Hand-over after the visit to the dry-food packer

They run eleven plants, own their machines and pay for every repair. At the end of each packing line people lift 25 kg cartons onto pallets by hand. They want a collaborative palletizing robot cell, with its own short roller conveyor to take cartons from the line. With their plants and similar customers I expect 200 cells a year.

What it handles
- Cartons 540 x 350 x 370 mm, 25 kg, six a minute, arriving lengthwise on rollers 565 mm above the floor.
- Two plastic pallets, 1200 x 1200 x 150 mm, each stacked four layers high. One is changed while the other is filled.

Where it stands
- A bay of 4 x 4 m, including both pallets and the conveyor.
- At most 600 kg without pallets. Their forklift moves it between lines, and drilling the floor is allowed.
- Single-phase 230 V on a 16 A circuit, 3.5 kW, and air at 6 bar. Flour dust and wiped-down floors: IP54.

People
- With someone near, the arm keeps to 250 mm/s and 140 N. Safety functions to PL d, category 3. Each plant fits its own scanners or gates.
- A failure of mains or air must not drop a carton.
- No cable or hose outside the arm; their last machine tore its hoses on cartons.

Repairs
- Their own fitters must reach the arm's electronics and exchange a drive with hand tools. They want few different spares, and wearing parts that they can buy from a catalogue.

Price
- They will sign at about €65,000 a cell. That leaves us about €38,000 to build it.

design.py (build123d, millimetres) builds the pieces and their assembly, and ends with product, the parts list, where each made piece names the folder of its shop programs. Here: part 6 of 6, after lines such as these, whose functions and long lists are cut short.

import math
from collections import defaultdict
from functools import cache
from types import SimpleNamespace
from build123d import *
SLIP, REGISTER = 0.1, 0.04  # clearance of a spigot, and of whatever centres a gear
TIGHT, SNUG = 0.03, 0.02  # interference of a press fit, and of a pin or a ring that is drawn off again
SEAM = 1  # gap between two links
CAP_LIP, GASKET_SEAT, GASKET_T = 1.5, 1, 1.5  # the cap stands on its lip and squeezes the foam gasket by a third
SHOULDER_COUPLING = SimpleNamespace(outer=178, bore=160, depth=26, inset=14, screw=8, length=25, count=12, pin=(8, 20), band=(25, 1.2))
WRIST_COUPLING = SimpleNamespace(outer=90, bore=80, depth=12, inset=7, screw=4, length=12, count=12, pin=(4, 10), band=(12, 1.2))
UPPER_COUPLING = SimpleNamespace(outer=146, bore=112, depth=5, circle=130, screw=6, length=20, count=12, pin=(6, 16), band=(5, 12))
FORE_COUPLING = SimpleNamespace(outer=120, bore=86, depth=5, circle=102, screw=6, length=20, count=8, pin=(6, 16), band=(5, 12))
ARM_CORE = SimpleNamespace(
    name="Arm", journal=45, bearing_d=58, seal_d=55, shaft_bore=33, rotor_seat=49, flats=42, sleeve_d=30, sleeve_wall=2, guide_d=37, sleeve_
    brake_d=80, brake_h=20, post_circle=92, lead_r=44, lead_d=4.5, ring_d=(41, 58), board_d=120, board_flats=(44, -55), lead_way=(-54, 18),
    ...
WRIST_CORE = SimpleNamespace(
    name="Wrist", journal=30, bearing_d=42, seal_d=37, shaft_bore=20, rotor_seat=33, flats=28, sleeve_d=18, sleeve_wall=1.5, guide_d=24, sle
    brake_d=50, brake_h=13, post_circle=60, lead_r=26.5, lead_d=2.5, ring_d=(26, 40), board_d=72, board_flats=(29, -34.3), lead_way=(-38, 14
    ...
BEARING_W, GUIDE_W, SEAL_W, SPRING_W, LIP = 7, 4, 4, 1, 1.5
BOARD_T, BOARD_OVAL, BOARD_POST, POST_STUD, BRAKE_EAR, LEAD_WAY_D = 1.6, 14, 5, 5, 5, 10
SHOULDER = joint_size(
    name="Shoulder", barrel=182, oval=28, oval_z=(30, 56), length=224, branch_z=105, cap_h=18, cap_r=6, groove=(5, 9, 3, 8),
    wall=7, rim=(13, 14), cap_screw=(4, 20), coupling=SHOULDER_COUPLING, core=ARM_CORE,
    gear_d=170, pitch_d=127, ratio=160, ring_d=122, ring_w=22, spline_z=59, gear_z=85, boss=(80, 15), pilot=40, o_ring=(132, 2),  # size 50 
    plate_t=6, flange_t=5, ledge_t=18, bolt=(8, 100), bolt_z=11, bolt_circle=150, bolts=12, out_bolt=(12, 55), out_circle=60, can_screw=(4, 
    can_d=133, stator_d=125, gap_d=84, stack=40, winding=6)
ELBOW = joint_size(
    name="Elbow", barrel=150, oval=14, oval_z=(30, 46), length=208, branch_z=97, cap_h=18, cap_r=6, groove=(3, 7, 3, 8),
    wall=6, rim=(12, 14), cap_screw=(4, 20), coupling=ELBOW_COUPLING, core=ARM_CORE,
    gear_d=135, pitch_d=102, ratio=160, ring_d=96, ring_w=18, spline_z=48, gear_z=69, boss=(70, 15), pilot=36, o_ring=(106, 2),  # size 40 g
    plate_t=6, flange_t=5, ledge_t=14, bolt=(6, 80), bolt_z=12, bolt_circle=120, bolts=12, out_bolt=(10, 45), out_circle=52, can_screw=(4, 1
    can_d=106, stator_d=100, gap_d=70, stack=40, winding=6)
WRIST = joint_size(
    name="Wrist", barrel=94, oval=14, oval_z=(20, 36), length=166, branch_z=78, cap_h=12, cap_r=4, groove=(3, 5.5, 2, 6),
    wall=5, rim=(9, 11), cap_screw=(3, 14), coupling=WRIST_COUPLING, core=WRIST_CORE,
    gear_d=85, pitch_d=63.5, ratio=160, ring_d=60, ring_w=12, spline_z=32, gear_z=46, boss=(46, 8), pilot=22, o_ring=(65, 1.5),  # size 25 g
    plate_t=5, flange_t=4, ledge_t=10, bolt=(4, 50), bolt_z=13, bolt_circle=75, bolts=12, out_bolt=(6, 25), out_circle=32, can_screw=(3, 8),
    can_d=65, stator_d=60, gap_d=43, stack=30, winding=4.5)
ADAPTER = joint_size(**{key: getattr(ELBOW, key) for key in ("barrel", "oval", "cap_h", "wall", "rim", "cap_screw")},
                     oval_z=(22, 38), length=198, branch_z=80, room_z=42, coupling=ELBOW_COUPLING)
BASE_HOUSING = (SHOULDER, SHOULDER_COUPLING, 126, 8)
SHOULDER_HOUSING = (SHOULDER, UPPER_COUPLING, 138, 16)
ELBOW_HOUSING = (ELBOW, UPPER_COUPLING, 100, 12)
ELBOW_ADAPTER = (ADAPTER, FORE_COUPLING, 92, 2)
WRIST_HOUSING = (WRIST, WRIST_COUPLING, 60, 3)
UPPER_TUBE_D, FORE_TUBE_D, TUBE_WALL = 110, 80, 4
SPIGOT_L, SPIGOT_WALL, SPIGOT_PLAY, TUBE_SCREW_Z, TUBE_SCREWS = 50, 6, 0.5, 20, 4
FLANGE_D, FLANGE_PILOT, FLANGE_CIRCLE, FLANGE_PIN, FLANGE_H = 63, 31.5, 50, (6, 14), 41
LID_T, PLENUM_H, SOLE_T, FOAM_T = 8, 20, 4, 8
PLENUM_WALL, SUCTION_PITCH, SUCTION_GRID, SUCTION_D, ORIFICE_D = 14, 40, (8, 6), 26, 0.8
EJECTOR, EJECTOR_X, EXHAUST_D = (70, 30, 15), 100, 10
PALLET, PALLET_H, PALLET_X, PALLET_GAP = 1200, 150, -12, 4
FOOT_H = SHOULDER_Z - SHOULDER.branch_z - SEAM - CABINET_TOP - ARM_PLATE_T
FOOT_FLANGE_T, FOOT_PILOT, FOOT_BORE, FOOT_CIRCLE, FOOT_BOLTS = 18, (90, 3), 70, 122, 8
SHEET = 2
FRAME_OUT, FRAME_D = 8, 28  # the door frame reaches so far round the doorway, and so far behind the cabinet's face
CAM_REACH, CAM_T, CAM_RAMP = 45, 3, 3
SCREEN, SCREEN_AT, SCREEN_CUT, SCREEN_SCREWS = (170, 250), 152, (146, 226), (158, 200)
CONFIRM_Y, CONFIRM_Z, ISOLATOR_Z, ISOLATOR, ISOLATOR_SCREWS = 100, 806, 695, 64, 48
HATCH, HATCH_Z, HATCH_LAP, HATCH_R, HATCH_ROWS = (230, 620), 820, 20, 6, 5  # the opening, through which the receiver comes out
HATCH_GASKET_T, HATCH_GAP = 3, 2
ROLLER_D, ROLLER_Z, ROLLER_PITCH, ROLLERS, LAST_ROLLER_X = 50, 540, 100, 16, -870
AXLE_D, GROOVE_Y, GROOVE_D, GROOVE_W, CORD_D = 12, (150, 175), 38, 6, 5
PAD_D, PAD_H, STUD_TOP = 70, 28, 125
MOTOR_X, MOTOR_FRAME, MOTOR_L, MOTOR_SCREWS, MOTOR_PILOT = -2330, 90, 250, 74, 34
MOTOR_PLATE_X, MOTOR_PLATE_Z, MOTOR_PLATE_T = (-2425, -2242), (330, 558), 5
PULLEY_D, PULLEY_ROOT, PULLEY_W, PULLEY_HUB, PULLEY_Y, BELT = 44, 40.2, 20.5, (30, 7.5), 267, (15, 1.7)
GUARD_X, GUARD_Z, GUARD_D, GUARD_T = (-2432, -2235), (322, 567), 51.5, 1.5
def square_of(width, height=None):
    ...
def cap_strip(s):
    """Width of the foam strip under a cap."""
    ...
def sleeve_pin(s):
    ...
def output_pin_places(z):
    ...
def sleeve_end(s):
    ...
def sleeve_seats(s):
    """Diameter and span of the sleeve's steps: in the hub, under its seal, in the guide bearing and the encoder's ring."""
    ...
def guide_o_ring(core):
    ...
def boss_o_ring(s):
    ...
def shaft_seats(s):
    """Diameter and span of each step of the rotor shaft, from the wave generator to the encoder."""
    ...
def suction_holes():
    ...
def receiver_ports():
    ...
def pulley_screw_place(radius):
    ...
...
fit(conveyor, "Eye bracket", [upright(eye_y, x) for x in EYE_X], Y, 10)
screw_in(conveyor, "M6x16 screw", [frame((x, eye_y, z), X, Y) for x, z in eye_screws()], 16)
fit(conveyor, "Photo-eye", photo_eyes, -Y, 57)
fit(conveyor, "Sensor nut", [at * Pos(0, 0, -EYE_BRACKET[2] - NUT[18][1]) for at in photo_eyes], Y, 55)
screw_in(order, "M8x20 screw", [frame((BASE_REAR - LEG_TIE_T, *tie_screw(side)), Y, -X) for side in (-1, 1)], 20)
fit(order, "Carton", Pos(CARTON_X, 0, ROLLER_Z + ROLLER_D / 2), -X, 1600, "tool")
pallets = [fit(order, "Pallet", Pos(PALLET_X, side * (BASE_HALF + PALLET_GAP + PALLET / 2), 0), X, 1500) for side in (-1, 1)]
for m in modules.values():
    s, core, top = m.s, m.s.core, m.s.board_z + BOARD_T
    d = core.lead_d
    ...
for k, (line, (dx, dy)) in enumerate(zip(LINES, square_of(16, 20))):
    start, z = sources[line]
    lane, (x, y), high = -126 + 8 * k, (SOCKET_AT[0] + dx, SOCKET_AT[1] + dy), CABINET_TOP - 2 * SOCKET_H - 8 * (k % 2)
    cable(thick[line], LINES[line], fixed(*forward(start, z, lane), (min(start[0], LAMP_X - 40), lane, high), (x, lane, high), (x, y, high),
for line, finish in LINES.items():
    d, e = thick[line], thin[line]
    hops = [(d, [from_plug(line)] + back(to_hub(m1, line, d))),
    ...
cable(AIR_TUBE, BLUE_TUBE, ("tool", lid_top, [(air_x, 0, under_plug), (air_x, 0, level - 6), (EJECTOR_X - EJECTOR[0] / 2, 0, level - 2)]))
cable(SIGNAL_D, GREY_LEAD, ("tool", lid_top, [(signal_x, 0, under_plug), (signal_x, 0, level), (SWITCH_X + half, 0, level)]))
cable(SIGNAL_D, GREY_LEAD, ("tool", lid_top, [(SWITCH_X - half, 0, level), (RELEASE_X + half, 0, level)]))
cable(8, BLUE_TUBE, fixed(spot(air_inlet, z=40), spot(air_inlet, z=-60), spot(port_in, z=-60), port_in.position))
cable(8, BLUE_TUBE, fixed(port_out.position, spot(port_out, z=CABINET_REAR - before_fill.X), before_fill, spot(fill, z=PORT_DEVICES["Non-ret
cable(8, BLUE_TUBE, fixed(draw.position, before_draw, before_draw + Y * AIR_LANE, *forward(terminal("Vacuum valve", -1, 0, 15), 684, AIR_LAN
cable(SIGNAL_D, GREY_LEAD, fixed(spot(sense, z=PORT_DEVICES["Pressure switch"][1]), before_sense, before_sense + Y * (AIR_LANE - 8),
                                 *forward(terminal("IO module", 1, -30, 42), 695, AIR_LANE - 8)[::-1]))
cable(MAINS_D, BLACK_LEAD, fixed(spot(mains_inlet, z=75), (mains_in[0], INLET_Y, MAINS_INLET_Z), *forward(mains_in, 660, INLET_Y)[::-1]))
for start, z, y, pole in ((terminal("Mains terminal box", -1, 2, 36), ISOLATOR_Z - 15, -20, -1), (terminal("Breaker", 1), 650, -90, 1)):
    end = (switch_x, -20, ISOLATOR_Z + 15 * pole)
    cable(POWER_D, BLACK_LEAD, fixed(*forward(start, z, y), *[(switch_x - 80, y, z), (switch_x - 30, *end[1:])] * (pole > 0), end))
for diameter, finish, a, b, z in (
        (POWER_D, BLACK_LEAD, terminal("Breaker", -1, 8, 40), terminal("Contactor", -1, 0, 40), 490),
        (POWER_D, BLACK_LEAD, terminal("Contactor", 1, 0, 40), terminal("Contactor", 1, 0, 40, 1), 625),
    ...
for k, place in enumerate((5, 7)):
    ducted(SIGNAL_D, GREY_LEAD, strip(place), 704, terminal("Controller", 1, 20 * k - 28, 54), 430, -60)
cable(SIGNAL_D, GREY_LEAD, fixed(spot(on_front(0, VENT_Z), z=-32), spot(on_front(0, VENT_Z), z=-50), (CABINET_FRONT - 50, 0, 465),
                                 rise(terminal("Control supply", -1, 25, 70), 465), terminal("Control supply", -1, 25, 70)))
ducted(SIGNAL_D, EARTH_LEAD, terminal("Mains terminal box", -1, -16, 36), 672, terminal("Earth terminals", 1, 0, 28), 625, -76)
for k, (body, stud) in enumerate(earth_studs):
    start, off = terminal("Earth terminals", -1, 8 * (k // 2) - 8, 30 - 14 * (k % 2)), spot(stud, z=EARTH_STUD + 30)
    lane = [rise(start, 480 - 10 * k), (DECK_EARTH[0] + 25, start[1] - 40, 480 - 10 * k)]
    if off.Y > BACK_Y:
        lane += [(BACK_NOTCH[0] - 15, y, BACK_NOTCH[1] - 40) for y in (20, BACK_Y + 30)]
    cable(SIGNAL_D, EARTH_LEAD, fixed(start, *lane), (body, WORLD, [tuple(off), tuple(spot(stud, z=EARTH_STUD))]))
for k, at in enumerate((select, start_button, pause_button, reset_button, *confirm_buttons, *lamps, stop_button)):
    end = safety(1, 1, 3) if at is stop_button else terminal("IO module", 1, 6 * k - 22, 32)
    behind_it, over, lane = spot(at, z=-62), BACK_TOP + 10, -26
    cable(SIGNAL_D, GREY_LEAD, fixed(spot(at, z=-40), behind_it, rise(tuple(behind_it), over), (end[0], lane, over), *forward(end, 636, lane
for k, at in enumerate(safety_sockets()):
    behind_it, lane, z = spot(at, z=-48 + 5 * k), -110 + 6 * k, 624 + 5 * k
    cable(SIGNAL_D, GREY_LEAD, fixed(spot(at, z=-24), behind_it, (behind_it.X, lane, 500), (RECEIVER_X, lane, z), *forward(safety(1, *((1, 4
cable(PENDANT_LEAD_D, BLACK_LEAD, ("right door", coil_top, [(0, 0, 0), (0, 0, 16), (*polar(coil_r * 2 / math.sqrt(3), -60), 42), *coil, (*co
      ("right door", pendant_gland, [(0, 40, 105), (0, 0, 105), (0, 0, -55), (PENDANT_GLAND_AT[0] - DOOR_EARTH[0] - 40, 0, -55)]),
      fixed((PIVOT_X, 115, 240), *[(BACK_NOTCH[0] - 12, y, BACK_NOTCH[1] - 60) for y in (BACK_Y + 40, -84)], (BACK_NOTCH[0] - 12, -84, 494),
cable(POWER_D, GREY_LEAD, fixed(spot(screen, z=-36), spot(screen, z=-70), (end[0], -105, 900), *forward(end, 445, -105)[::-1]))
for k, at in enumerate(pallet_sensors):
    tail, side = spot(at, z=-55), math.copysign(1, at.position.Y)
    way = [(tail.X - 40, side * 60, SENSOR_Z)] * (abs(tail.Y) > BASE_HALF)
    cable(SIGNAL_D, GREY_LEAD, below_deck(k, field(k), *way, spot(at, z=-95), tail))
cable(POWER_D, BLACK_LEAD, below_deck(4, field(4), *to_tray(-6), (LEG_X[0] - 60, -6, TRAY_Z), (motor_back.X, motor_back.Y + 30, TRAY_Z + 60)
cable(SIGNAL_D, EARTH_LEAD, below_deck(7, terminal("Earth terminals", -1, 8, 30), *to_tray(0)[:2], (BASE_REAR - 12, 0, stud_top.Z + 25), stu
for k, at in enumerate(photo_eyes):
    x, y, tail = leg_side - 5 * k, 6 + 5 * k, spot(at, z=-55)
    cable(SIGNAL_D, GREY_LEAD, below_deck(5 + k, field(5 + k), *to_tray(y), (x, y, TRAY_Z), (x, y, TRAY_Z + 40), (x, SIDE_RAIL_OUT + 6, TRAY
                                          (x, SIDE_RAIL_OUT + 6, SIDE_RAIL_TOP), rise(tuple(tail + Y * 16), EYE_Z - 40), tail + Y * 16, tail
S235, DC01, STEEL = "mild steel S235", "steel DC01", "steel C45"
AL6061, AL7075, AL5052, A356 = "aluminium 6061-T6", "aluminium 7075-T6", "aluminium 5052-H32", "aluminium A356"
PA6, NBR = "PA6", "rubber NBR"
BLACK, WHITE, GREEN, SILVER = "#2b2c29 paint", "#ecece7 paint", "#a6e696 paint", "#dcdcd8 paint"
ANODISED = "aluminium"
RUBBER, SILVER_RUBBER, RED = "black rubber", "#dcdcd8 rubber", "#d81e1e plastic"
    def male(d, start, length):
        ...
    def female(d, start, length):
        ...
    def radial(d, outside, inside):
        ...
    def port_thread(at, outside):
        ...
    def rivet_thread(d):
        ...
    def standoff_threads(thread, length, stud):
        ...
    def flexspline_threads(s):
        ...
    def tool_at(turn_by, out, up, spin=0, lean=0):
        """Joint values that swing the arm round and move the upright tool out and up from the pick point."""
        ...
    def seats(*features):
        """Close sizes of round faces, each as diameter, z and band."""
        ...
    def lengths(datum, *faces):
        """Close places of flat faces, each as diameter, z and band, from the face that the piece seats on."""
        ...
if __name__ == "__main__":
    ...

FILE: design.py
    def encoder_chain(s):
        """The lengths that keep both encoder rings within their setting."""
        core, wall_mid, root = s.core, s.core.sleeve_d - s.core.sleeve_wall, s.hub_z + LIP
        return {f"{s.name} bearing plate": lengths((s.gear_d - 3, s.gear_z), (s.gear_d - 3, s.flange_z, 0.05)),
                f"{s.name} motor can": lengths((s.gear_d - 3, s.flange_z), (core.bearing_d, s.can_z, 0.1)),
                f"{s.name} rotor shaft": lengths((core.journal + 1.5, s.retainer_z), (core.guide_d + 2, s.shaft_z, 0.1)),
                f"{s.name} cable sleeve": lengths((wall_mid, root), (wall_mid, sleeve_end(s), 0.1)),
                f"{s.name} hub": lengths((s.ring_d - 6, 0), (wall_mid, root, 0.05))}

    def spigot_seat(c, z=0):
        return c.bore - SLIP, z - 2, [-0.04, 0]

    def collar_seat(c):
        return c.bore, -2, "H8"

    def housing_tolerances(s, c, reach, _):
        limits = seats((s.coupling.bore, 2, "H8") if s is ADAPTER else (s.gear_d, s.gear_z, [0, 0.045]))
        limits["features"].append({"at": [reach - 2, c.bore / 2, s.branch_z], "size": "H8"})
        return limits

    def joint_tolerances(s):
        """What keeps the wave generator central in its gear, the bearings and rings on their seats, and the hub in its collar."""
        core, pilot, journal, tight = s.core, [0, 0.03], [0, 0.013], [-0.005, 0.01]
        generator, *_, brake, motor_end = [(d, (z0 + z1) / 2) for d, z0, z1 in shaft_seats(s)]
        root, guide, ring_end = [(d, (z0 + z1) / 2) for d, z0, z1 in sleeve_seats(s)]
        return {f"{s.name} bearing plate": seats((s.gear_d - REGISTER, s.gear_z + s.plate_t / 2, pilot), (s.stator_d - REGISTER, s.flange_z + 1, pilot), (core.bearing_d, s.front_z + 3, "H7")),
                f"{s.name} motor can": seats((s.stator_d, s.stack_z, "H7"), (core.bearing_d, s.rear_z + 3, "H7")),
                f"{s.name} rotor shaft": seats((*generator, tight), (core.journal, s.front_z + 3, journal), (core.journal, s.rear_z + 3, journal), (*brake, [-0.03, 0]),
                                               (*motor_end, journal), (core.guide_d + SNUG, s.shaft_z - GUIDE_W / 2, [-0.005, 0.015])),
                f"{s.name} cable sleeve": seats((*root, tight), (*guide, journal), (*ring_end, journal)),
                f"{s.name} hub": seats(spigot_seat(s.coupling, -SEAM), (s.pilot - REGISTER, 2, pilot), (core.sleeve_d, 0, "H7"))}

    tolerances = {name: housing_tolerances(*casting) for name, casting in (("Base housing", BASE_HOUSING), ("Shoulder housing", SHOULDER_HOUSING), ("Elbow housing", ELBOW_HOUSING),
                                                                           ("Elbow adapter", ELBOW_ADAPTER), ("Wrist housing", WRIST_HOUSING))}
    tolerances |= {name: seats(spigot_seat(c)) for name, c in (("Upper arm fitting", UPPER_COUPLING), ("Forearm fitting", FORE_COUPLING), ("Wrist fitting", WRIST_COUPLING))}
    tolerances |= {name: seats((d - 2 * TUBE_WALL, SPIGOT_L - 5, [-0.45, 0.45])) for name, d in (("Upper arm tube", UPPER_TUBE_D), ("Forearm tube", FORE_TUBE_D))}
    tolerances |= {"Foot": seats(collar_seat(SHOULDER_COUPLING), (FOOT_PILOT[0] - SLIP, -FOOT_H - 1.5, [-0.04, 0])),
                   "Tool flange": seats(collar_seat(WRIST_COUPLING), (FLANGE_PILOT, 3 - FLANGE_H, "H7"))}
    tolerances |= joint_tolerances(SHOULDER) | joint_tolerances(ELBOW) | joint_tolerances(WRIST)
    for name, chain in (encoder_chain(SHOULDER) | encoder_chain(ELBOW) | encoder_chain(WRIST)).items():
        tolerances[name] |= {"datums": chain["datums"], "features": tolerances[name]["features"] + chain["features"]}
    tolerances["together"] = [[f"{s.name} hub", f"{s.name} cable sleeve"] for s in (SHOULDER, ELBOW, WRIST)]
    tolerances["Shoulder hub"]["datums"].append([0, (SHOULDER.pilot - REGISTER) / 2, 2])
    tolerances["Shoulder hub"]["features"] += [{"at": list(at.position), "position": 0.04} for at in output_pin_places(SHOULDER.hub_z / 2)]

    NECK = [male(22, (0, 0, 0), -16)]
    SET_DOWN = PALLET_H - ROLLER_Z - ROLLER_D / 2 + 3

    product = {
        "name": "Collaborative palletizing robot cell",
        "yearly": 200,
        "pieces": {
            "Deck": {"folder": "deck", "material": S235, "finish": BLACK},
            "Bolt pad": {"folder": "bolt_pad", "material": S235, "finish": BLACK},
            "Side wall": {"folder": "side_wall", "material": S235, "finish": BLACK},
            "Rib": {"folder": "rib", "material": S235, "finish": BLACK},
            "Front wall": {"folder": "front_wall", "material": S235, "finish": BLACK},
            "Socket wall": {"folder": "socket_wall", "material": S235, "finish": BLACK},
            "Stop wall": {"folder": "stop_wall", "material": S235, "finish": BLACK},
            "End wall": {"folder": "end_wall", "material": S235, "finish": BLACK},
            "Sensor plate": {"folder": "sensor_plate", "material": S235, "finish": BLACK},
            "Rear wall": {"folder": "rear_wall", "material": S235, "finish": BLACK},
            "Anchor bracket": {"folder": "anchor_bracket", "material": S235, "finish": BLACK},
            "Curb end": {"folder": "curb_end", "material": S235, "finish": WHITE},
            "Curb bar": {"folder": "curb_bar", "material": S235, "finish": WHITE},
            "Nut plate": {"folder": "nut_plate", "material": S235, "finish": WHITE},
            "Left beam": {"folder": "left_beam", "material": S235, "finish": WHITE},
            "Right beam": {"folder": "right_beam", "material": S235, "finish": WHITE},
            "Pallet stop": {"folder": "pallet_stop", "material": S235, "finish": WHITE},
            "Beam shoe": {"folder": "beam_shoe", "material": S235, "finish": WHITE},
            "Beam post": {"folder": "beam_post", "material": S235, "finish": WHITE},
            "Beam leg": {"folder": "beam_leg", "material": S235, "finish": WHITE},
            "Pedestal sole": {"folder": "pedestal_sole", "material": S235, "finish": WHITE},
            "Pedestal tube": {"folder": "pedestal_tube", "material": S235, "finish": WHITE},
            "Gusset": {"folder": "gusset", "material": S235, "finish": WHITE},
            "Pedestal head": {"folder": "pedestal_head", "material": S235, "finish": WHITE},
            "Sill": {"folder": "sill", "material": S235, "finish": WHITE},
            "Pivot lug": {"folder": "pivot_lug", "material": S235, "finish": WHITE},
            "Rear cover": {"folder": "rear_cover", "material": DC01, "finish": WHITE},
            "Service hatch": {"folder": "service_hatch", "material": DC01, "finish": WHITE},
            "Hatch gasket": {"bought": f"self-adhesive foam strip {HATCH_LAP} x {HATCH_GASKET_T}", "finish": "black foam", "material": "foam"},
            "Middle panel": {"folder": "middle_panel", "material": DC01, "finish": WHITE},
            "Seam strip": {"folder": "seam_strip", "material": DC01, "finish": WHITE},
            "Side panel": {"folder": "side_panel", "material": DC01, "finish": WHITE},
            "Front panel": {"folder": "front_panel", "material": DC01, "finish": WHITE},
            "Roof": {"folder": "roof", "material": DC01, "finish": WHITE},
            "Left door": {"folder": "left_door", "material": DC01, "finish": WHITE},
            "Right door": {"folder": "right_door", "material": DC01, "finish": WHITE},
            "Left door frame": {"folder": "left_door_frame", "material": DC01, "finish": WHITE},
            "Right door frame": {"folder": "right_door_frame", "material": DC01, "finish": WHITE},
            "Backplate": {"folder": "backplate", "material": "galvanised steel DX51D", "finish": "zinc steel"},
            "Cable duct": {"folder": "cable_duct", "material": DC01, "finish": BLACK},
            "Arm plate": {"folder": "arm_plate", "material": S235, "finish": BLACK},
            "Foot block": {"folder": "foot_block", "material": S235, "finish": BLACK},
            "Foot": {"folder": "foot", "material": AL6061, "finish": BLACK},
            "Base housing": {"folder": "base_housing", "material": A356, "finish": SILVER},
            "Shoulder housing": {"folder": "shoulder_housing", "material": A356, "finish": SILVER},
            "Elbow housing": {"folder": "elbow_housing", "material": A356, "finish": SILVER},
            "Elbow adapter": {"folder": "elbow_adapter", "material": A356, "finish": SILVER},
            "Wrist housing": {"folder": "wrist_housing", "material": A356, "finish": SILVER},
            "Shoulder cap": {"folder": "shoulder_cap", "material": AL6061, "finish": SILVER},
            "Shoulder cap gasket": {"bought": f"self-adhesive foam strip {cap_strip(SHOULDER)} x {GASKET_T}", "finish": "black foam", "material": "foam"},
            "Shoulder hub": {"folder": "shoulder_hub", "material": AL7075, "finish": "aluminium"},
            "Shoulder cable sleeve": {"folder": "shoulder_cable_sleeve", "material": STEEL, "finish": "steel"},
            "Shoulder sleeve pin": {"bought": "steel dowel pin {} x {}".format(*sleeve_pin(SHOULDER)), "finish": "steel", "material": STEEL},
            "Shoulder sleeve liner": {"bought": "PTFE tube 26 x 0.5, cut to length, one end flared", "finish": "white plastic", "material": "PTFE"},
            "Shoulder harness grip": {"bought": "slit strain relief grommet 31 for four lines", "finish": RUBBER, "material": NBR},
            "Shoulder bearing plate": {"folder": "shoulder_bearing_plate", "material": AL6061, "finish": "aluminium"},
            "Shoulder motor can": {"folder": "shoulder_motor_can", "material": AL6061, "finish": "aluminium"},
            "Shoulder rotor shaft": {"folder": "shoulder_rotor_shaft", "material": "alloy steel 42CrMo4", "finish": "steel"},
            "Shoulder stator": {"bought": "frameless servo motor 125 x 40, 48 V 2.2 kW, 8 N m rated, 20 N m peak", "finish": "copper", "material": STEEL, "grams": 2200},
            "Shoulder rotor": {"bought": "frameless servo motor 125 x 40, 48 V 2.2 kW, 8 N m rated, 20 N m peak", "finish": "blackened steel", "material": STEEL, "grams": 1000},
            "Shoulder circular spline": {"bought": "strain wave reducer, high-torque cup component set, size 50, 160:1", "finish": "steel", "material": STEEL, "grams": 1750},
            "Shoulder flexspline": {"bought": "strain wave reducer, high-torque cup component set, size 50, 160:1", "finish": "steel", "material": STEEL, "grams": 700, "threads": flexspline_threads(SHOULDER)},
            "Shoulder wave generator": {"bought": "strain wave reducer, high-torque cup component set, size 50, 160:1", "finish": "steel", "material": STEEL, "grams": 1350},
            "Shoulder output bearing outer ring": {"bought": "crossed roller bearing 40 x 170 x 57, tilting moment 3100 N m static", "finish": "steel", "material": STEEL, "grams": 3800},
            "Shoulder output bearing inner ring": {"bought": "crossed roller bearing 40 x 170 x 57, tilting moment 3100 N m static", "finish": "steel", "material": STEEL, "grams": 1600},
            "Shoulder output seal": {"bought": "radial lip seal 122x134x4", "finish": RUBBER, "material": NBR},
            "Shoulder gear O-ring": {"bought": "ORING {}x{}".format(*SHOULDER.o_ring)},
            "Shoulder boss O-ring": {"bought": "ORING {}x{}".format(*boss_o_ring(SHOULDER))},
            "Shoulder gear screw": {"bought": f"ISO4762 M{SHOULDER.bolt[0]}x{SHOULDER.bolt[1]}"},
            "Shoulder output screw": {"bought": f"ISO4762 M{SHOULDER.out_bolt[0]}x{SHOULDER.out_bolt[1]}"},
            "Output washer": {"bought": "hardened washer 13 x 20 x 2, ISO 7092, 300 HV", "finish": "blackened steel", "material": STEEL},
            "Output pin": {"bought": "hardened dowel pin 8 x 45, ISO 8734", "finish": "steel", "material": "bearing steel 100Cr6"},
            "Shoulder brake": {"bought": "spring-applied holding brake 24 V 10 W, 10 N m", "finish": "blackened steel", "material": STEEL, "grams": 440},
            "Shoulder brake disc": {"bought": "spring-applied holding brake 24 V 10 W, 10 N m", "finish": "steel", "material": STEEL, "grams": 70},
            "Elbow cap": {"folder": "elbow_cap", "material": AL6061, "finish": SILVER},
            "Elbow cap gasket": {"bought": f"self-adhesive foam strip {cap_strip(ELBOW)} x {GASKET_T}", "finish": "black foam", "material": "foam"},
            "Elbow hub": {"folder": "elbow_hub", "material": AL7075, "finish": "aluminium"},
            "Elbow cable sleeve": {"folder": "elbow_cable_sleeve", "material": STEEL, "finish": "steel"},
            "Elbow sleeve pin": {"bought": "steel dowel pin {} x {}".format(*sleeve_pin(ELBOW)), "finish": "steel", "material": STEEL},
            "Elbow sleeve liner": {"bought": "PTFE tube 26 x 0.5, cut to length, one end flared", "finish": "white plastic", "material": "PTFE"},
            "Elbow harness grip": {"bought": "slit strain relief grommet 31 for four lines", "finish": RUBBER, "material": NBR},
            "Elbow bearing plate": {"folder": "elbow_bearing_plate", "material": AL6061, "finish": "aluminium"},
            "Elbow motor can": {"folder": "elbow_motor_can", "material": AL6061, "finish": "aluminium"},
            "Elbow rotor shaft": {"folder": "elbow_rotor_shaft", "material": "alloy steel 42CrMo4", "finish": "steel"},
            "Elbow stator": {"bought": "frameless servo motor 100 x 40, 48 V 1.7 kW, 4.2 N m rated, 10.5 N m peak", "finish": "copper", "material": STEEL, "grams": 1350},
            "Elbow rotor": {"bought": "frameless servo motor 100 x 40, 48 V 1.7 kW, 4.2 N m rated, 10.5 N m peak", "finish": "blackened steel", "material": STEEL, "grams": 520},
            "Elbow circular spline": {"bought": "strain wave reducer, high-torque cup component set, size 40, 160:1", "finish": "steel", "material": STEEL, "grams": 900},
            "Elbow flexspline": {"bought": "strain wave reducer, high-torque cup component set, size 40, 160:1", "finish": "steel", "material": STEEL, "grams": 430, "threads": flexspline_threads(ELBOW)},
            "Elbow wave generator": {"bought": "strain wave reducer, high-torque cup component set, size 40, 160:1", "finish": "steel", "material": STEEL, "grams": 680},
            "Elbow output bearing outer ring": {"bought": "crossed roller bearing 36 x 135 x 46", "finish": "steel", "material": STEEL, "grams": 1900},
            "Elbow output bearing inner ring": {"bought": "crossed roller bearing 36 x 135 x 46", "finish": "steel", "material": STEEL, "grams": 770},
            "Elbow output seal": {"bought": "radial lip seal 96x106x4", "finish": RUBBER, "material": NBR},
            "Elbow gear O-ring": {"bought": "ORING {}x{}".format(*ELBOW.o_ring)},
            "Elbow boss O-ring": {"bought": "ORING {}x{}".format(*boss_o_ring(ELBOW))},
            "Elbow gear screw": {"bought": f"ISO4762 M{ELBOW.bolt[0]}x{ELBOW.bolt[1]}"},
            "Elbow output screw": {"bought": f"ISO4762 M{ELBOW.out_bolt[0]}x{ELBOW.out_bolt[1]}"},
            "Elbow brake": {"bought": "spring-applied holding brake 24 V 8 W, 5 N m", "finish": "blackened steel", "material": STEEL, "grams": 420},
            "Elbow brake disc": {"bought": "spring-applied holding brake 24 V 8 W, 5 N m", "finish": "steel", "material": STEEL, "grams": 70},
            "Wrist cap": {"folder": "wrist_cap", "material": AL6061, "finish": SILVER},
            "Wrist cap gasket": {"bought": f"self-adhesive foam strip {cap_strip(WRIST)} x {GASKET_T}", "finish": "black foam", "material": "foam"},
            "Wrist hub": {"folder": "wrist_hub", "material": AL7075, "finish": "aluminium"},
            "Wrist cable sleeve": {"folder": "wrist_cable_sleeve", "material": STEEL, "finish": "steel"},
            "Wrist sleeve pin": {"bought": "steel dowel pin {} x {}".format(*sleeve_pin(WRIST)), "finish": "steel", "material": STEEL},
            "Wrist sleeve liner": {"bought": "PTFE tube 15 x 0.5, cut to length, one end flared", "finish": "white plastic", "material": "PTFE"},
            "Wrist harness grip": {"bought": "slit strain relief grommet 19 for four lines", "finish": RUBBER, "material": NBR},
            "Wrist bearing plate": {"folder": "wrist_bearing_plate", "material": AL6061, "finish": "aluminium"},
            "Wrist motor can": {"folder": "wrist_motor_can", "material": AL6061, "finish": "aluminium"},
            "Wrist rotor shaft": {"folder": "wrist_rotor_shaft", "material": "alloy steel 42CrMo4", "finish": "steel"},
            "Wrist stator": {"bought": "frameless servo motor 60 x 30, 48 V 550 W, 1.1 N m rated, 3 N m peak", "finish": "copper", "material": STEEL, "grams": 330},
            "Wrist rotor": {"bought": "frameless servo motor 60 x 30, 48 V 550 W, 1.1 N m rated, 3 N m peak", "finish": "blackened steel", "material": STEEL, "grams": 90},
            "Wrist circular spline": {"bought": "strain wave reducer, high-torque cup component set, size 25, 160:1", "finish": "steel", "material": STEEL, "grams": 230},
            "Wrist flexspline": {"bought": "strain wave reducer, high-torque cup component set, size 25, 160:1", "finish": "steel", "material": STEEL, "grams": 120, "threads": flexspline_threads(WRIST)},
            "Wrist wave generator": {"bought": "strain wave reducer, high-torque cup component set, size 25, 160:1", "finish": "steel", "material": STEEL, "grams": 150},
            "Wrist output bearing outer ring": {"bought": "crossed roller bearing 22 x 85 x 30", "finish": "steel", "material": STEEL, "grams": 480},
            "Wrist output bearing inner ring": {"bought": "crossed roller bearing 22 x 85 x 30", "finish": "steel", "material": STEEL, "grams": 200},
            "Wrist output seal": {"bought": "radial lip seal 60x66x4", "finish": RUBBER, "material": NBR},
            "Wrist gear O-ring": {"bought": "ORING {}x{}".format(*WRIST.o_ring)},
            "Wrist boss O-ring": {"bought": "ORING {}x{}".format(*boss_o_ring(WRIST))},
            "Wrist gear screw": {"bought": f"ISO4762 M{WRIST.bolt[0]}x{WRIST.bolt[1]}"},
            "Wrist output screw": {"bought": f"ISO4762 M{WRIST.out_bolt[0]}x{WRIST.out_bolt[1]}"},
            "Wrist brake": {"bought": "spring-applied holding brake 24 V 5 W, 1.4 N m", "finish": "blackened steel", "material": STEEL, "grams": 90},
            "Wrist brake disc": {"bought": "spring-applied holding brake 24 V 5 W, 1.4 N m", "finish": "steel", "material": STEEL, "grams": 18},
            "Arm driver board": {"folder": "arm_driver_board", "material": "FR4", "finish": "green plastic"},
            "Arm retainer": {"folder": "arm_retainer", "material": DC01, "finish": "zinc steel"},
            "Arm harness carrier": {"folder": "arm_harness_carrier", "material": "PA12", "finish": "white plastic"},
            "Arm rotor bearing inner ring": {"bought": "ball bearing 6809-2RS 45x58x7", "finish": "steel", "material": STEEL, "grams": 16},
            "Arm rotor bearing outer ring": {"bought": "ball bearing 6809-2RS 45x58x7", "finish": "steel", "material": STEEL, "grams": 24},
            "Arm guide bearing inner ring": {"bought": "ball bearing 6706-2RS 30x37x4", "finish": "steel", "material": STEEL, "grams": 3},
            "Arm guide bearing outer ring": {"bought": "ball bearing 6706-2RS 30x37x4", "finish": "steel", "material": STEEL, "grams": 4},
            "Arm guide O-ring": {"bought": "ORING {}x{}".format(*guide_o_ring(ARM_CORE))},
            "Arm wave spring": {"bought": "wave spring for bearing preload 58, free height 2.5, 80 N at 1", "finish": "steel", "material": "spring steel"},
            "Arm retaining ring": {"bought": "spiral retaining ring for a 45 mm shaft", "finish": "steel", "material": "spring steel", "flexible": True},
            "Arm shaft seal": {"bought": "radial lip seal 45x55x4", "finish": RUBBER, "material": NBR},
            "Arm sleeve seal": {"bought": "radial lip seal 30x37x4", "finish": RUBBER, "material": NBR},
            "Arm sleeve O-ring": {"bought": f"ORING {ARM_CORE.sleeve_d}x{ARM_CORE.sleeve_cord}"},
            "Arm encoder": {"bought": "dual magnetic ring encoder, 17 and 20 bit absolute, two heads a ring, BiSS Safety, 5 V, bores 41.5 and 29.8", "finish": "blue plastic", "material": "FR4", "grams": 20},
            "Arm motor encoder ring": {"bought": "dual magnetic ring encoder, 17 and 20 bit absolute, two heads a ring, BiSS Safety, 5 V, bores 41.5 and 29.8", "finish": "blackened steel", "material": STEEL},
            "Arm output encoder ring": {"bought": "dual magnetic ring encoder, 17 and 20 bit absolute, two heads a ring, BiSS Safety, 5 V, bores 41.5 and 29.8", "finish": "blackened steel", "material": STEEL},
            "Arm brake post": {"bought": "hexagon spacer M3 x 20, male and female", "finish": "steel", "material": STEEL, "threads": standoff_threads(3, ARM_CORE.brake_h, BRAKE_EAR + POST_STUD)},
            "Wrist driver board": {"folder": "wrist_driver_board", "material": "FR4", "finish": "green plastic"},
            "Wrist retainer": {"folder": "wrist_retainer", "material": DC01, "finish": "zinc steel"},
            "Wrist harness carrier": {"folder": "wrist_harness_carrier", "material": "PA12", "finish": "white plastic"},
            "Wrist rotor bearing inner ring": {"bought": "ball bearing 6806-2RS 30x42x7", "finish": "steel", "material": STEEL, "grams": 10},
            "Wrist rotor bearing outer ring": {"bought": "ball bearing 6806-2RS 30x42x7", "finish": "steel", "material": STEEL, "grams": 15},
            "Wrist guide bearing inner ring": {"bought": "ball bearing thin section 18x24x4, sealed", "finish": "steel", "material": STEEL, "grams": 2},
            "Wrist guide bearing outer ring": {"bought": "ball bearing thin section 18x24x4, sealed", "finish": "steel", "material": STEEL, "grams": 2},
            "Wrist guide O-ring": {"bought": "ORING {}x{}".format(*guide_o_ring(WRIST_CORE))},
            "Wrist wave spring": {"bought": "wave spring for bearing preload 42, free height 2.5, 50 N at 1", "finish": "steel", "material": "spring steel"},
            "Wrist retaining ring": {"bought": "spiral retaining ring for a 30 mm shaft", "finish": "steel", "material": "spring steel", "flexible": True},
            "Wrist shaft seal": {"bought": "radial lip seal 30x37x4", "finish": RUBBER, "material": NBR},
            "Wrist sleeve seal": {"bought": "radial lip seal 18x24x4", "finish": RUBBER, "material": NBR},
            "Wrist sleeve O-ring": {"bought": f"ORING {WRIST_CORE.sleeve_d}x{WRIST_CORE.sleeve_cord}"},
            "Wrist encoder": {"bought": "dual magnetic ring encoder, 17 and 20 bit absolute, two heads a ring, BiSS Safety, 5 V, bores 27.5 and 17.8", "finish": "blue plastic", "material": "FR4", "grams": 8},
            "Wrist motor encoder ring": {"bought": "dual magnetic ring encoder, 17 and 20 bit absolute, two heads a ring, BiSS Safety, 5 V, bores 27.5 and 17.8", "finish": "blackened steel", "material": STEEL},
            "Wrist output encoder ring": {"bought": "dual magnetic ring encoder, 17 and 20 bit absolute, two heads a ring, BiSS Safety, 5 V, bores 27.5 and 17.8", "finish": "blackened steel", "material": STEEL},
            "Wrist brake post": {"bought": "hexagon spacer M3 x 13, male and female", "finish": "steel", "material": STEEL, "threads": standoff_threads(3, WRIST_CORE.brake_h, BRAKE_EAR + POST_STUD)},
            "Heat block": {"folder": "heat_block", "material": AL6061, "finish": "aluminium"},
            "Gap pad": {"bought": "thermal gap pad 40 x 8 x 3, very soft, 6 W/mK", "finish": "grey rubber", "material": "silicone"},
            "Board post": {"bought": "hexagon spacer M3 x 5, male and female", "finish": "steel", "material": STEEL, "threads": standoff_threads(3, BOARD_POST, POST_STUD + 1)},
            "Guard post": {"bought": "hexagon spacer M5 x 50, male and female", "finish": "steel", "material": STEEL, "threads": standoff_threads(5, GUARD_D - GUARD_T, MOTOR_PLATE_T)},
            "Upper arm tube": {"folder": "upper_arm_tube", "material": AL6061, "finish": BLACK},
            "Forearm tube": {"folder": "forearm_tube", "material": AL6061, "finish": BLACK},
            "Upper arm fitting": {"folder": "upper_arm_fitting", "material": AL6061, "finish": ANODISED},
            "Forearm fitting": {"folder": "forearm_fitting", "material": AL6061, "finish": ANODISED},
            "Wrist fitting": {"folder": "wrist_fitting", "material": AL6061, "finish": ANODISED},
            "Foot band": {"bought": "sealing band with lip 178 x 26", "finish": RUBBER, "material": "silicone"},
            "Shoulder band": {"bought": "sealing band with lip 178 x 26", "finish": SILVER_RUBBER, "material": "silicone"},
            "Upper arm band": {"bought": "flat sealing band 146 x 17", "finish": SILVER_RUBBER, "material": "silicone"},
            "Elbow band": {"bought": "sealing band with lip 150 x 22", "finish": SILVER_RUBBER, "material": "silicone"},
            "Forearm band": {"bought": "flat sealing band 120 x 17", "finish": SILVER_RUBBER, "material": "silicone"},
            "Wrist band": {"bought": "sealing band with lip 90 x 13", "finish": SILVER_RUBBER, "material": "silicone"},
            "Tool flange": {"folder": "tool_flange", "material": AL6061, "finish": ANODISED},
            "Slip ring": {"bought": "capsule slip ring 15 x 40, four circuits 24 V 2 A, with a rotary air passage for 10 bar", "finish": "aluminium", "material": AL6061, "grams": 16},
            "Slip ring spindle": {"bought": "capsule slip ring 15 x 40, four circuits 24 V 2 A, with a rotary air passage for 10 bar", "finish": "steel", "material": STEEL, "grams": 14},
            "Tool socket": {"bought": "tool coupling for a 6 mm tube and four poles", "finish": "blackened steel", "material": AL6061, "grams": 15},
            "Tool plug": {"bought": "tool coupling for a 6 mm tube and four poles", "finish": "blackened steel", "material": AL6061, "grams": 10},
            "Stem": {"folder": "stem", "material": STEEL, "finish": BLACK},
            "Gripper lid": {"folder": "gripper_lid", "material": AL5052, "finish": ANODISED},
            "Lid gasket": {"folder": "lid_gasket", "material": NBR, "finish": RUBBER},
            "Gripper frame": {"folder": "gripper_frame", "material": AL5052, "finish": BLACK},
            "Gripper sole": {"folder": "gripper_sole", "material": AL5052, "finish": BLACK},
            "Suction pad": {"folder": "suction_pad", "material": "foam", "finish": "black foam"},
            "Vacuum ejector": {"bought": "multi-stage vacuum ejector with non-return valve, filter and silencer, 6 bar, 100 l/min at 0.3 bar of vacuum", "finish": "blue plastic", "material": PA6, "grams": 80},
            "Vacuum switch": {"bought": "flange-mounted vacuum switch 24 V, with its vent, lamp and setting screw in the flange's face", "finish": "grey plastic", "material": PA6, "grams": 20},
            "Release valve": {"bought": "solenoid valve 2/2 for vacuum, normally closed, 24 V 2 W", "finish": "black plastic", "material": PA6, "grams": 30},
            "Conveyor leg": {"folder": "conveyor_leg", "material": S235, "finish": WHITE},
            "Long tie": {"folder": "long_tie", "material": S235, "finish": WHITE},
            "Cross tie": {"folder": "cross_tie", "material": S235, "finish": WHITE},
            "Leg cap": {"folder": "leg_cap", "material": S235, "finish": WHITE},
            "Leg sole": {"folder": "leg_sole", "material": S235, "finish": WHITE},
            "Leg tie": {"folder": "leg_tie", "material": S235, "finish": WHITE},
            "Near rail": {"folder": "near_rail", "material": S235, "finish": WHITE},
            "Far rail": {"folder": "far_rail", "material": S235, "finish": WHITE},
            "Motor plate": {"folder": "motor_plate", "material": S235, "finish": WHITE},

            "Eye bracket": {"folder": "eye_bracket", "material": S235, "finish": WHITE},
            "Cable tray": {"folder": "cable_tray", "material": DC01, "finish": WHITE},
            "Belt guard": {"folder": "belt_guard", "material": DC01, "finish": WHITE},
            "Side guide": {"folder": "side_guide", "material": S235, "finish": GREEN},
            "Drive shaft": {"folder": "drive_shaft", "material": "hardened shaft steel", "finish": "steel"},
            "Pulley": {"bought": "timing pulley 26-5M-15, bore 12", "finish": "steel", "material": STEEL, "threads": radial(5, pulley_screw_place(PULLEY_HUB[0] / 2), pulley_screw_place(AXLE_D / 2))},
            "Rail plug": {"bought": "end plug for tube 80 x 40 x 3", "finish": "#ecece7 plastic", "material": "HDPE"},
            "Roller": {"bought": "conveyor roller 50 x 404, two grooves, sprung 12 mm axle", "finish": BLACK, "material": STEEL, "grams": 900},
            "Roller axle": {"bought": "conveyor roller 50 x 404, two grooves, sprung 12 mm axle", "finish": "zinc steel", "material": STEEL, "grams": 390},
            "Drive roller": {"bought": "conveyor drive roller 50 x 404, two grooves, bore 12", "finish": BLACK, "material": STEEL, "grams": 1100},
            "Roller belt": {"bought": "round belt 5 mm, polyurethane, endless, 10 % under length", "finish": RUBBER, "material": "TPU"},
            "Drive belt": {"bought": "toothed belt HTD 420-5M-15, 5 mm pitch", "finish": RUBBER, "material": "TPU"},
            "Flange bearing": {"bought": "flange bearing unit KFL001, bore 12", "finish": "zinc steel", "material": "zinc", "grams": 60},
            "Flange bearing insert": {"bought": "flange bearing unit KFL001, bore 12", "finish": "steel", "material": STEEL, "grams": 20},
            "Conveyor gearmotor": {"bought": "gear motor 230 V 90 W, 120 rpm, 6 N m, with speed control and brake", "finish": BLACK, "material": "aluminium A380", "grams": 4300, "threads": [female(6, (x, y, 0), -14) for x, y in square_of(MOTOR_SCREWS)]},
            "Conveyor gearmotor shaft": {"bought": "gear motor 230 V 90 W, 120 rpm, 6 N m, with speed control and brake", "finish": "steel", "material": STEEL, "grams": 65},
            "Levelling foot": {"bought": "levelling foot M12, pad 70", "finish": "zinc steel", "material": STEEL, "grams": 320, "threads": [male(12, (0, 0, STUD_TOP), PAD_H - STUD_TOP)]},
            "Lock nut": {"bought": "ISO4032 M12"},
            "Pallet sensor": {"bought": "diffuse sensor M18, 24 V", "finish": "blackened steel", "material": "brass C360", "grams": 60, "threads": [male(18, (0, 0, 0), -42)]},
            "Photo-eye": {"bought": "laser distance sensor M18, 24 V", "finish": "blackened steel", "material": "brass C360", "grams": 60, "threads": [male(18, (0, 0, 0), -42)]},
            "Sensor nut": {"bought": "lock nut M18x1", "finish": "zinc steel", "material": STEEL, "threads": [female(18, (0, 0, 0), 4)]},
            "Panel nut": {"bought": "panel nut M22x1.5", "finish": "zinc steel", "material": STEEL, "threads": [female(22, (0, 0, 0), 5)]},
            "Push button": {"bought": "push button 22 mm, 24 V", "finish": "chrome", "material": PA6, "grams": 35, "threads": NECK},
            "Mode selector": {"bought": "selector switch 22 mm, 24 V", "finish": "black plastic", "material": PA6, "grams": 40, "threads": NECK},
            "Brake release pendant": {"bought": "hand-held station with a six-way key selector and a three-position enabling switch, two channels, 24 V, on a 4.5 m coiled lead", "finish": "#e8c51c plastic", "material": PA6, "grams": 450},
            "Pendant magnet": {"bought": "MAGNET 20x3"},
            "Pendant gland": {"bought": "cable gland M22 with bend guard, for a 5 mm lead", "finish": "grey plastic", "material": PA6, "grams": 25, "threads": NECK},
            "Safety socket": {"bought": "panel socket M12, eight poles, 24 V, in a 22 mm mount, with cap", "finish": "#e8c51c plastic", "material": PA6, "grams": 25, "threads": NECK},
            "Emergency stop button": {"bought": "emergency stop button 22 mm, two channels, 24 V", "finish": RED, "material": PA6, "grams": 50, "threads": NECK},
            "Status lamp": {"bought": "status lamp 24 V 2 W, three colours", "finish": "black plastic", "material": PA6, "grams": 45, "threads": NECK},
            "Status lamp dome": {"bought": "status lamp 24 V 2 W, three colours", "finish": "white plastic", "material": "PC", "grams": 15},
            "Air inlet": {"bought": "bulkhead air coupling for 12 mm tube", "finish": "steel", "material": "brass C360", "grams": 110, "threads": NECK},
            "Mains gland": {"bought": "cable gland M22 with bend guard", "finish": "grey plastic", "material": PA6, "grams": 25, "threads": NECK},
            "Arm socket": {"bought": "heavy-duty connector with hood, two poles of 70 A, eight of 10 A and an air port, IP65", "finish": "grey plastic", "material": "aluminium A380", "grams": 130},
            "Arm plug": {"bought": "heavy-duty connector with hood, two poles of 70 A, eight of 10 A and an air port, IP65", "finish": "grey plastic", "material": "aluminium A380", "grams": 150},
            "Latch housing": {"bought": "quarter-turn latch with detent", "finish": BLACK, "material": "zinc", "threads": NECK},
            "Latch spindle": {"bought": "quarter-turn latch with detent", "finish": "chrome", "material": "zinc", "threads": [female(5, (0, 0, 0.2 - FRAME_D - CAM_T), 10)]},
            "Latch cam": {"bought": "flat cam 45 with lead-in ramps, for a quarter-turn latch", "finish": "zinc steel", "material": STEEL},
            "Door seal": {"bought": "self-adhesive hollow door seal 16 x 30, joined to a frame", "finish": RUBBER, "material": "rubber EPDM", "grams": 330},
            "Head seal": {"bought": "self-adhesive foam strip 10 x 6", "finish": "black foam", "material": "foam"},
            "Touchscreen": {"bought": "touchscreen 10.1 inch, 24 V 12 W", "finish": "#2a2c2e plastic", "material": "ABS", "grams": 1100, "threads": [female(4, (x, y, 0), 5.5) for x, y in square_of(*SCREEN_SCREWS)]},
            "Isolator plate": {"bought": "rotary isolator operator with detent", "finish": "#e8c51c plastic", "material": PA6},
            "Isolator handle": {"bought": "rotary isolator operator with detent", "finish": RED, "material": PA6, "grams": 30},
            "Isolator switch": {"bought": "isolator switch, two poles, 230 V 32 A", "finish": "grey plastic", "material": PA6, "grams": 180, "threads": [female(4, (x, y, -SHEET), -12) for x, y in square_of(ISOLATOR_SCREWS)]},
            "Filter fan": {"bought": "filter fan 120 mm, 24 V 5 W", "finish": "#8d8f8c plastic", "material": "ABS", "grams": 420},
            "Filter mat": {"bought": "filter fan 120 mm, 24 V 5 W", "finish": "#8d8f8c felt", "material": "felt"},
            "Outlet grille": {"bought": "outlet grille with filter mat", "finish": "#8d8f8c plastic", "material": "ABS", "grams": 110},
            "Outlet mat": {"bought": "outlet grille with filter mat", "finish": "#8d8f8c felt", "material": "felt"},
            "Filter regulator": {"bought": "air filter regulator G1/4 with gauge, 10 bar", "finish": "grey plastic", "material": "aluminium A380", "grams": 380},
            "Air receiver": {"bought": "air receiver 7 l, 11 bar, with drain and relief valve", "finish": "blue paint", "material": AL5052, "grams": 2600, "threads": [port_thread(at, False) for at in receiver_ports()[::2]]},
            "Non-return valve": {"bought": "non-return valve G1/4, 10 bar", "finish": "brass", "material": "brass C360", "grams": 45, "threads": [port_thread(WORLD, True)]},
            "Pressure switch": {"bought": "pressure switch G1/4, set to 5 bar, 24 V", "finish": "zinc steel", "material": STEEL, "grams": 70, "threads": [port_thread(WORLD, True)]},
            "Drive supply": {"bought": "power supply 230 V to 48 V 62 A, 3000 W", "finish": "aluminium", "material": AL5052, "grams": 4000},
            "Controller": {"bought": "robot controller with CAN master, 24 V 40 W", "finish": "aluminium", "material": AL5052, "grams": 1600},
            "Bus contactor": {"bought": "DC contactor 60 V 100 A with mirror contact, coil 24 V", "finish": "black plastic", "material": "PA6 V0", "grams": 400},
            "Backup supply": {"bought": "DC UPS 24 V 10 A with a protected 1.3 Ah battery", "finish": "aluminium", "material": AL5052, "grams": 1700},
            "Shunt regulator": {"bought": "shunt regulator 54 V with braking resistor 200 W", "finish": "aluminium", "material": AL5052, "grams": 700},
            "Vacuum valve": {"bought": "solenoid valve 3/2, bistable, 24 V 2 W, 10 bar", "finish": "aluminium", "material": AL5052, "grams": 220},
            "DIN rail": {"bought": "DIN rail 35 x 7.5", "finish": "zinc steel", "material": STEEL},
            "Upper DIN rail": {"bought": "DIN rail 35 x 7.5, 185 long", "finish": "zinc steel", "material": STEEL},
            "Mains terminal box": {"bought": "closed terminal box with a screwed lid, L, N and PE, 230 V 32 A", "finish": "#e8c51c plastic", "material": "PC V0", "grams": 120},
            "Bus terminals": {"bought": "distribution terminal block, two poles, 48 V 80 A, with a 1 A fuse terminal", "finish": "grey plastic", "material": "PA6 V0", "grams": 110},
            "Earth terminals": {"bought": "three earth terminals 6 mm2, four wires each", "finish": "#7fb52a plastic", "material": "PA6 V0", "grams": 90},
            "Terminal strip": {"bought": "control terminal strip, fifteen two-level terminals 2.5 mm2 and two 2 A fuse terminals", "finish": "grey plastic", "material": "PA6 V0", "grams": 190},
            "Voltage monitor": {"bought": "undervoltage relay for 48 V DC, opens under 42 V within 10 ms, force-guided contacts 6 A", "finish": "grey plastic", "material": "PA6 V0", "grams": 110},
            "Breaker": {"bought": "circuit breaker (fuse) C16, two poles, 230 V", "finish": "grey plastic", "material": "PA6 V0", "grams": 240},
            "Branch breaker": {"bought": "circuit breaker (fuse) C6, 230 V", "finish": "grey plastic", "material": "PA6 V0", "grams": 120},
            "Bus breaker": {"bought": "circuit breaker (fuse) C63, 60 V DC", "finish": "grey plastic", "material": "PA6 V0", "grams": 120},
            "Gate breaker": {"bought": "circuit breaker (fuse) C2, 60 V DC", "finish": "grey plastic", "material": "PA6 V0", "grams": 120},
            "Contactor": {"bought": "contactor 230 V 25 A, coil 24 V", "finish": "grey plastic", "material": "PA6 V0", "grams": 480},
            "Control supply": {"bought": "power supply 230 V to 24 V 10 A, 240 W", "finish": "grey plastic", "material": "PA6 V0", "grams": 1000},
            "Safety controller": {"bought": "safety controller PL d category 3 with six-axis speed, position and force monitoring, two-channel inputs and timed outputs, 24 V", "finish": "#e8c51c plastic", "material": "PA6 V0", "grams": 320},
            "IO module": {"bought": "I/O module, 16 inputs, 2 analogue inputs, 16 outputs and a 230 V relay, 24 V", "finish": "grey plastic", "material": "PA6 V0", "grams": 260},
            "Pivot pin": {"bought": "ISO2338 6x16"},
            "Flange pin": {"bought": "ISO2338 6x14"},
            "Base pin": {"bought": "ISO2338 8x20"},
            "Gear pin": {"bought": "ISO2338 4x20"},
            "8x20 coupling pin": {"bought": "ISO2338 8x20"},
            "6x16 coupling pin": {"bought": "ISO2338 6x16"},
            "4x10 coupling pin": {"bought": "ISO2338 4x10"},
            "Pivot washer": {"bought": "NYLON M6"},
            "M3x5 screw": {"bought": "ISO4762 M3x5"},
            "M3x8 screw": {"bought": "ISO4762 M3x8"},
            "M6x12 screw": {"bought": "ISO4762 M6x12"},
            "M6x16 screw": {"bought": "ISO4762 M6x16"},
            "M6x20 screw": {"bought": "ISO4762 M6x20"},
            "M6x25 screw": {"bought": "ISO4762 M6x25"},
            "Link screw": {"bought": "ISO4762 M6x20"},
            "M10x20 screw": {"bought": "ISO4762 M10x20"},
            "M12x40 screw": {"bought": "ISO4762 M12x40"},
            "M12x45 screw": {"bought": "ISO4762 M12x45"},
            "M4x20 cap screw": {"bought": "ISO4762 M4x20"},
            "M3x14 cap screw": {"bought": "ISO4762 M3x14"},
            "Earth stud": {"bought": "weld stud M6 with toothed lock washer and nut, for the earth wire", "finish": "copper", "material": S235},
            "Clinch nut": {"bought": "CLINCH M4"},
            "M6 rivet nut": {"bought": "flush rivet nut M6", "finish": "zinc steel", "material": STEEL, "threads": rivet_thread(6)},
            "M8 rivet nut": {"bought": "flush rivet nut M8", "finish": "zinc steel", "material": STEEL, "threads": rivet_thread(8)},
            "Cable entry": {"bought": "membrane grommet 40 for eight leads, IP54", "finish": RUBBER, "material": NBR},
            "Wall grommet": {"bought": "grommet 40 for a 5 mm plate", "finish": RUBBER, "material": NBR},
            "Lid seal": {"bought": "sealing insert 20 for a 6 mm tube and a 4 mm cable", "finish": RUBBER, "material": NBR},
            "Channel seal": {"bought": "sealing insert 28 x 18 for four lines", "finish": RUBBER, "material": NBR},
            "Anchor bracket screw": {"bought": "ISO4762 M8x25"},
            "M4x6 screw": {"bought": "ISO7380 M4x6"},
            "Retainer screw": {"bought": "ISO7380 M3x6"},
            "M4x10 screw": {"bought": "ISO7380 M4x10"},
            "M4x16 screw": {"bought": "ISO7380 M4x16"},
            "M5x8 screw": {"bought": "ISO7380 M5x8"},
            "M6x10 screw": {"bought": "ISO7380 M6x10"},
            "M6x16 guide screw": {"bought": "ISO7380 M6x16"},
            "M8x20 screw": {"bought": "ISO7380 M8x20"},
            "M8x25 coupling screw": {"bought": "ISO10642 M8x25"},
            "M6x20 coupling screw": {"bought": "ISO10642 M6x20"},
            "M4x12 coupling screw": {"bought": "ISO10642 M4x12"},
            "M4x10 tube screw": {"bought": "ISO10642 M4x10", "finish": "blackened steel"},
            "M4x10 can screw": {"bought": "ISO10642 M4x10"},
            "M3x8 can screw": {"bought": "ISO10642 M3x8"},
            "M4x16 gripper screw": {"bought": "ISO10642 M4x16"},
            "Pulley set screw": {"bought": "ISO4026 M5x8"},
            "Carton": {"bought": "carton 540 x 350 x 370", "finish": "#cdb283 paint", "material": "card", "grams": 750, "prop": True},
            "Pallet": {"bought": "plastic pallet 1200 x 1200 x 150", "finish": "#3c3d38 plastic", "material": "HDPE", "grams": 20000, "prop": True},
        },
        "bodies": {"frame": bodies.pop("frame"), **bodies},
        "joins": joins,
        "joints": joints,
        "stops": stops,
        "couples": couples,
        "drives": drives,
        # 25 kg is the carton, which hangs under the pad; with stem and gripper the flange carries 30
        "tools": [{"on": suction_pad, "at": list(spot(sole_face, z=-FOAM_T)), "payload_kg": 25}],
        "cables": cables,
        "order": order,
        "show": [{"move": {"conveyor": 360}, "seconds": 0.6, "steady": True},
                 {"move": tool_at(0, 0, 250), "seconds": 0.7},
                 {"move": tool_at(90, 0, 250, 90, 8), "seconds": 1.2},
                 {"move": tool_at(90, 0, SET_DOWN, 90), "seconds": 1},
                 {"move": tool_at(90, 0, 250, 90), "seconds": 0.8},
                 {"move": tool_at(-90, 0, 250, -90, -8), "seconds": 1.8},
                 {"move": tool_at(-90, 0, SET_DOWN, -90), "seconds": 1}],
        "tolerances": tolerances,
        "stands": False,
        # Floor anchors hold the brackets and shoes; the conveyor, which is screwed to the base, and the pallets only stand on the floor
        "mounted": anchors + shoes + feet + pallets,
        # The flow's 0.6 bar is the gripper's vacuum
        "spec": {"grams": 470000, "volts": 230, "watts": 3500, "ip": 54,
                 "flows": [{"of": "air", "bar": 0.6, "in": list(spot(sole_face, *suction_holes()[0], -FOAM_T / 2)),
                            "out": list(spot(under_lid, EJECTOR_X, 0, -EJECTOR[2] - 2)), "bore": ORIFICE_D}]},
    }
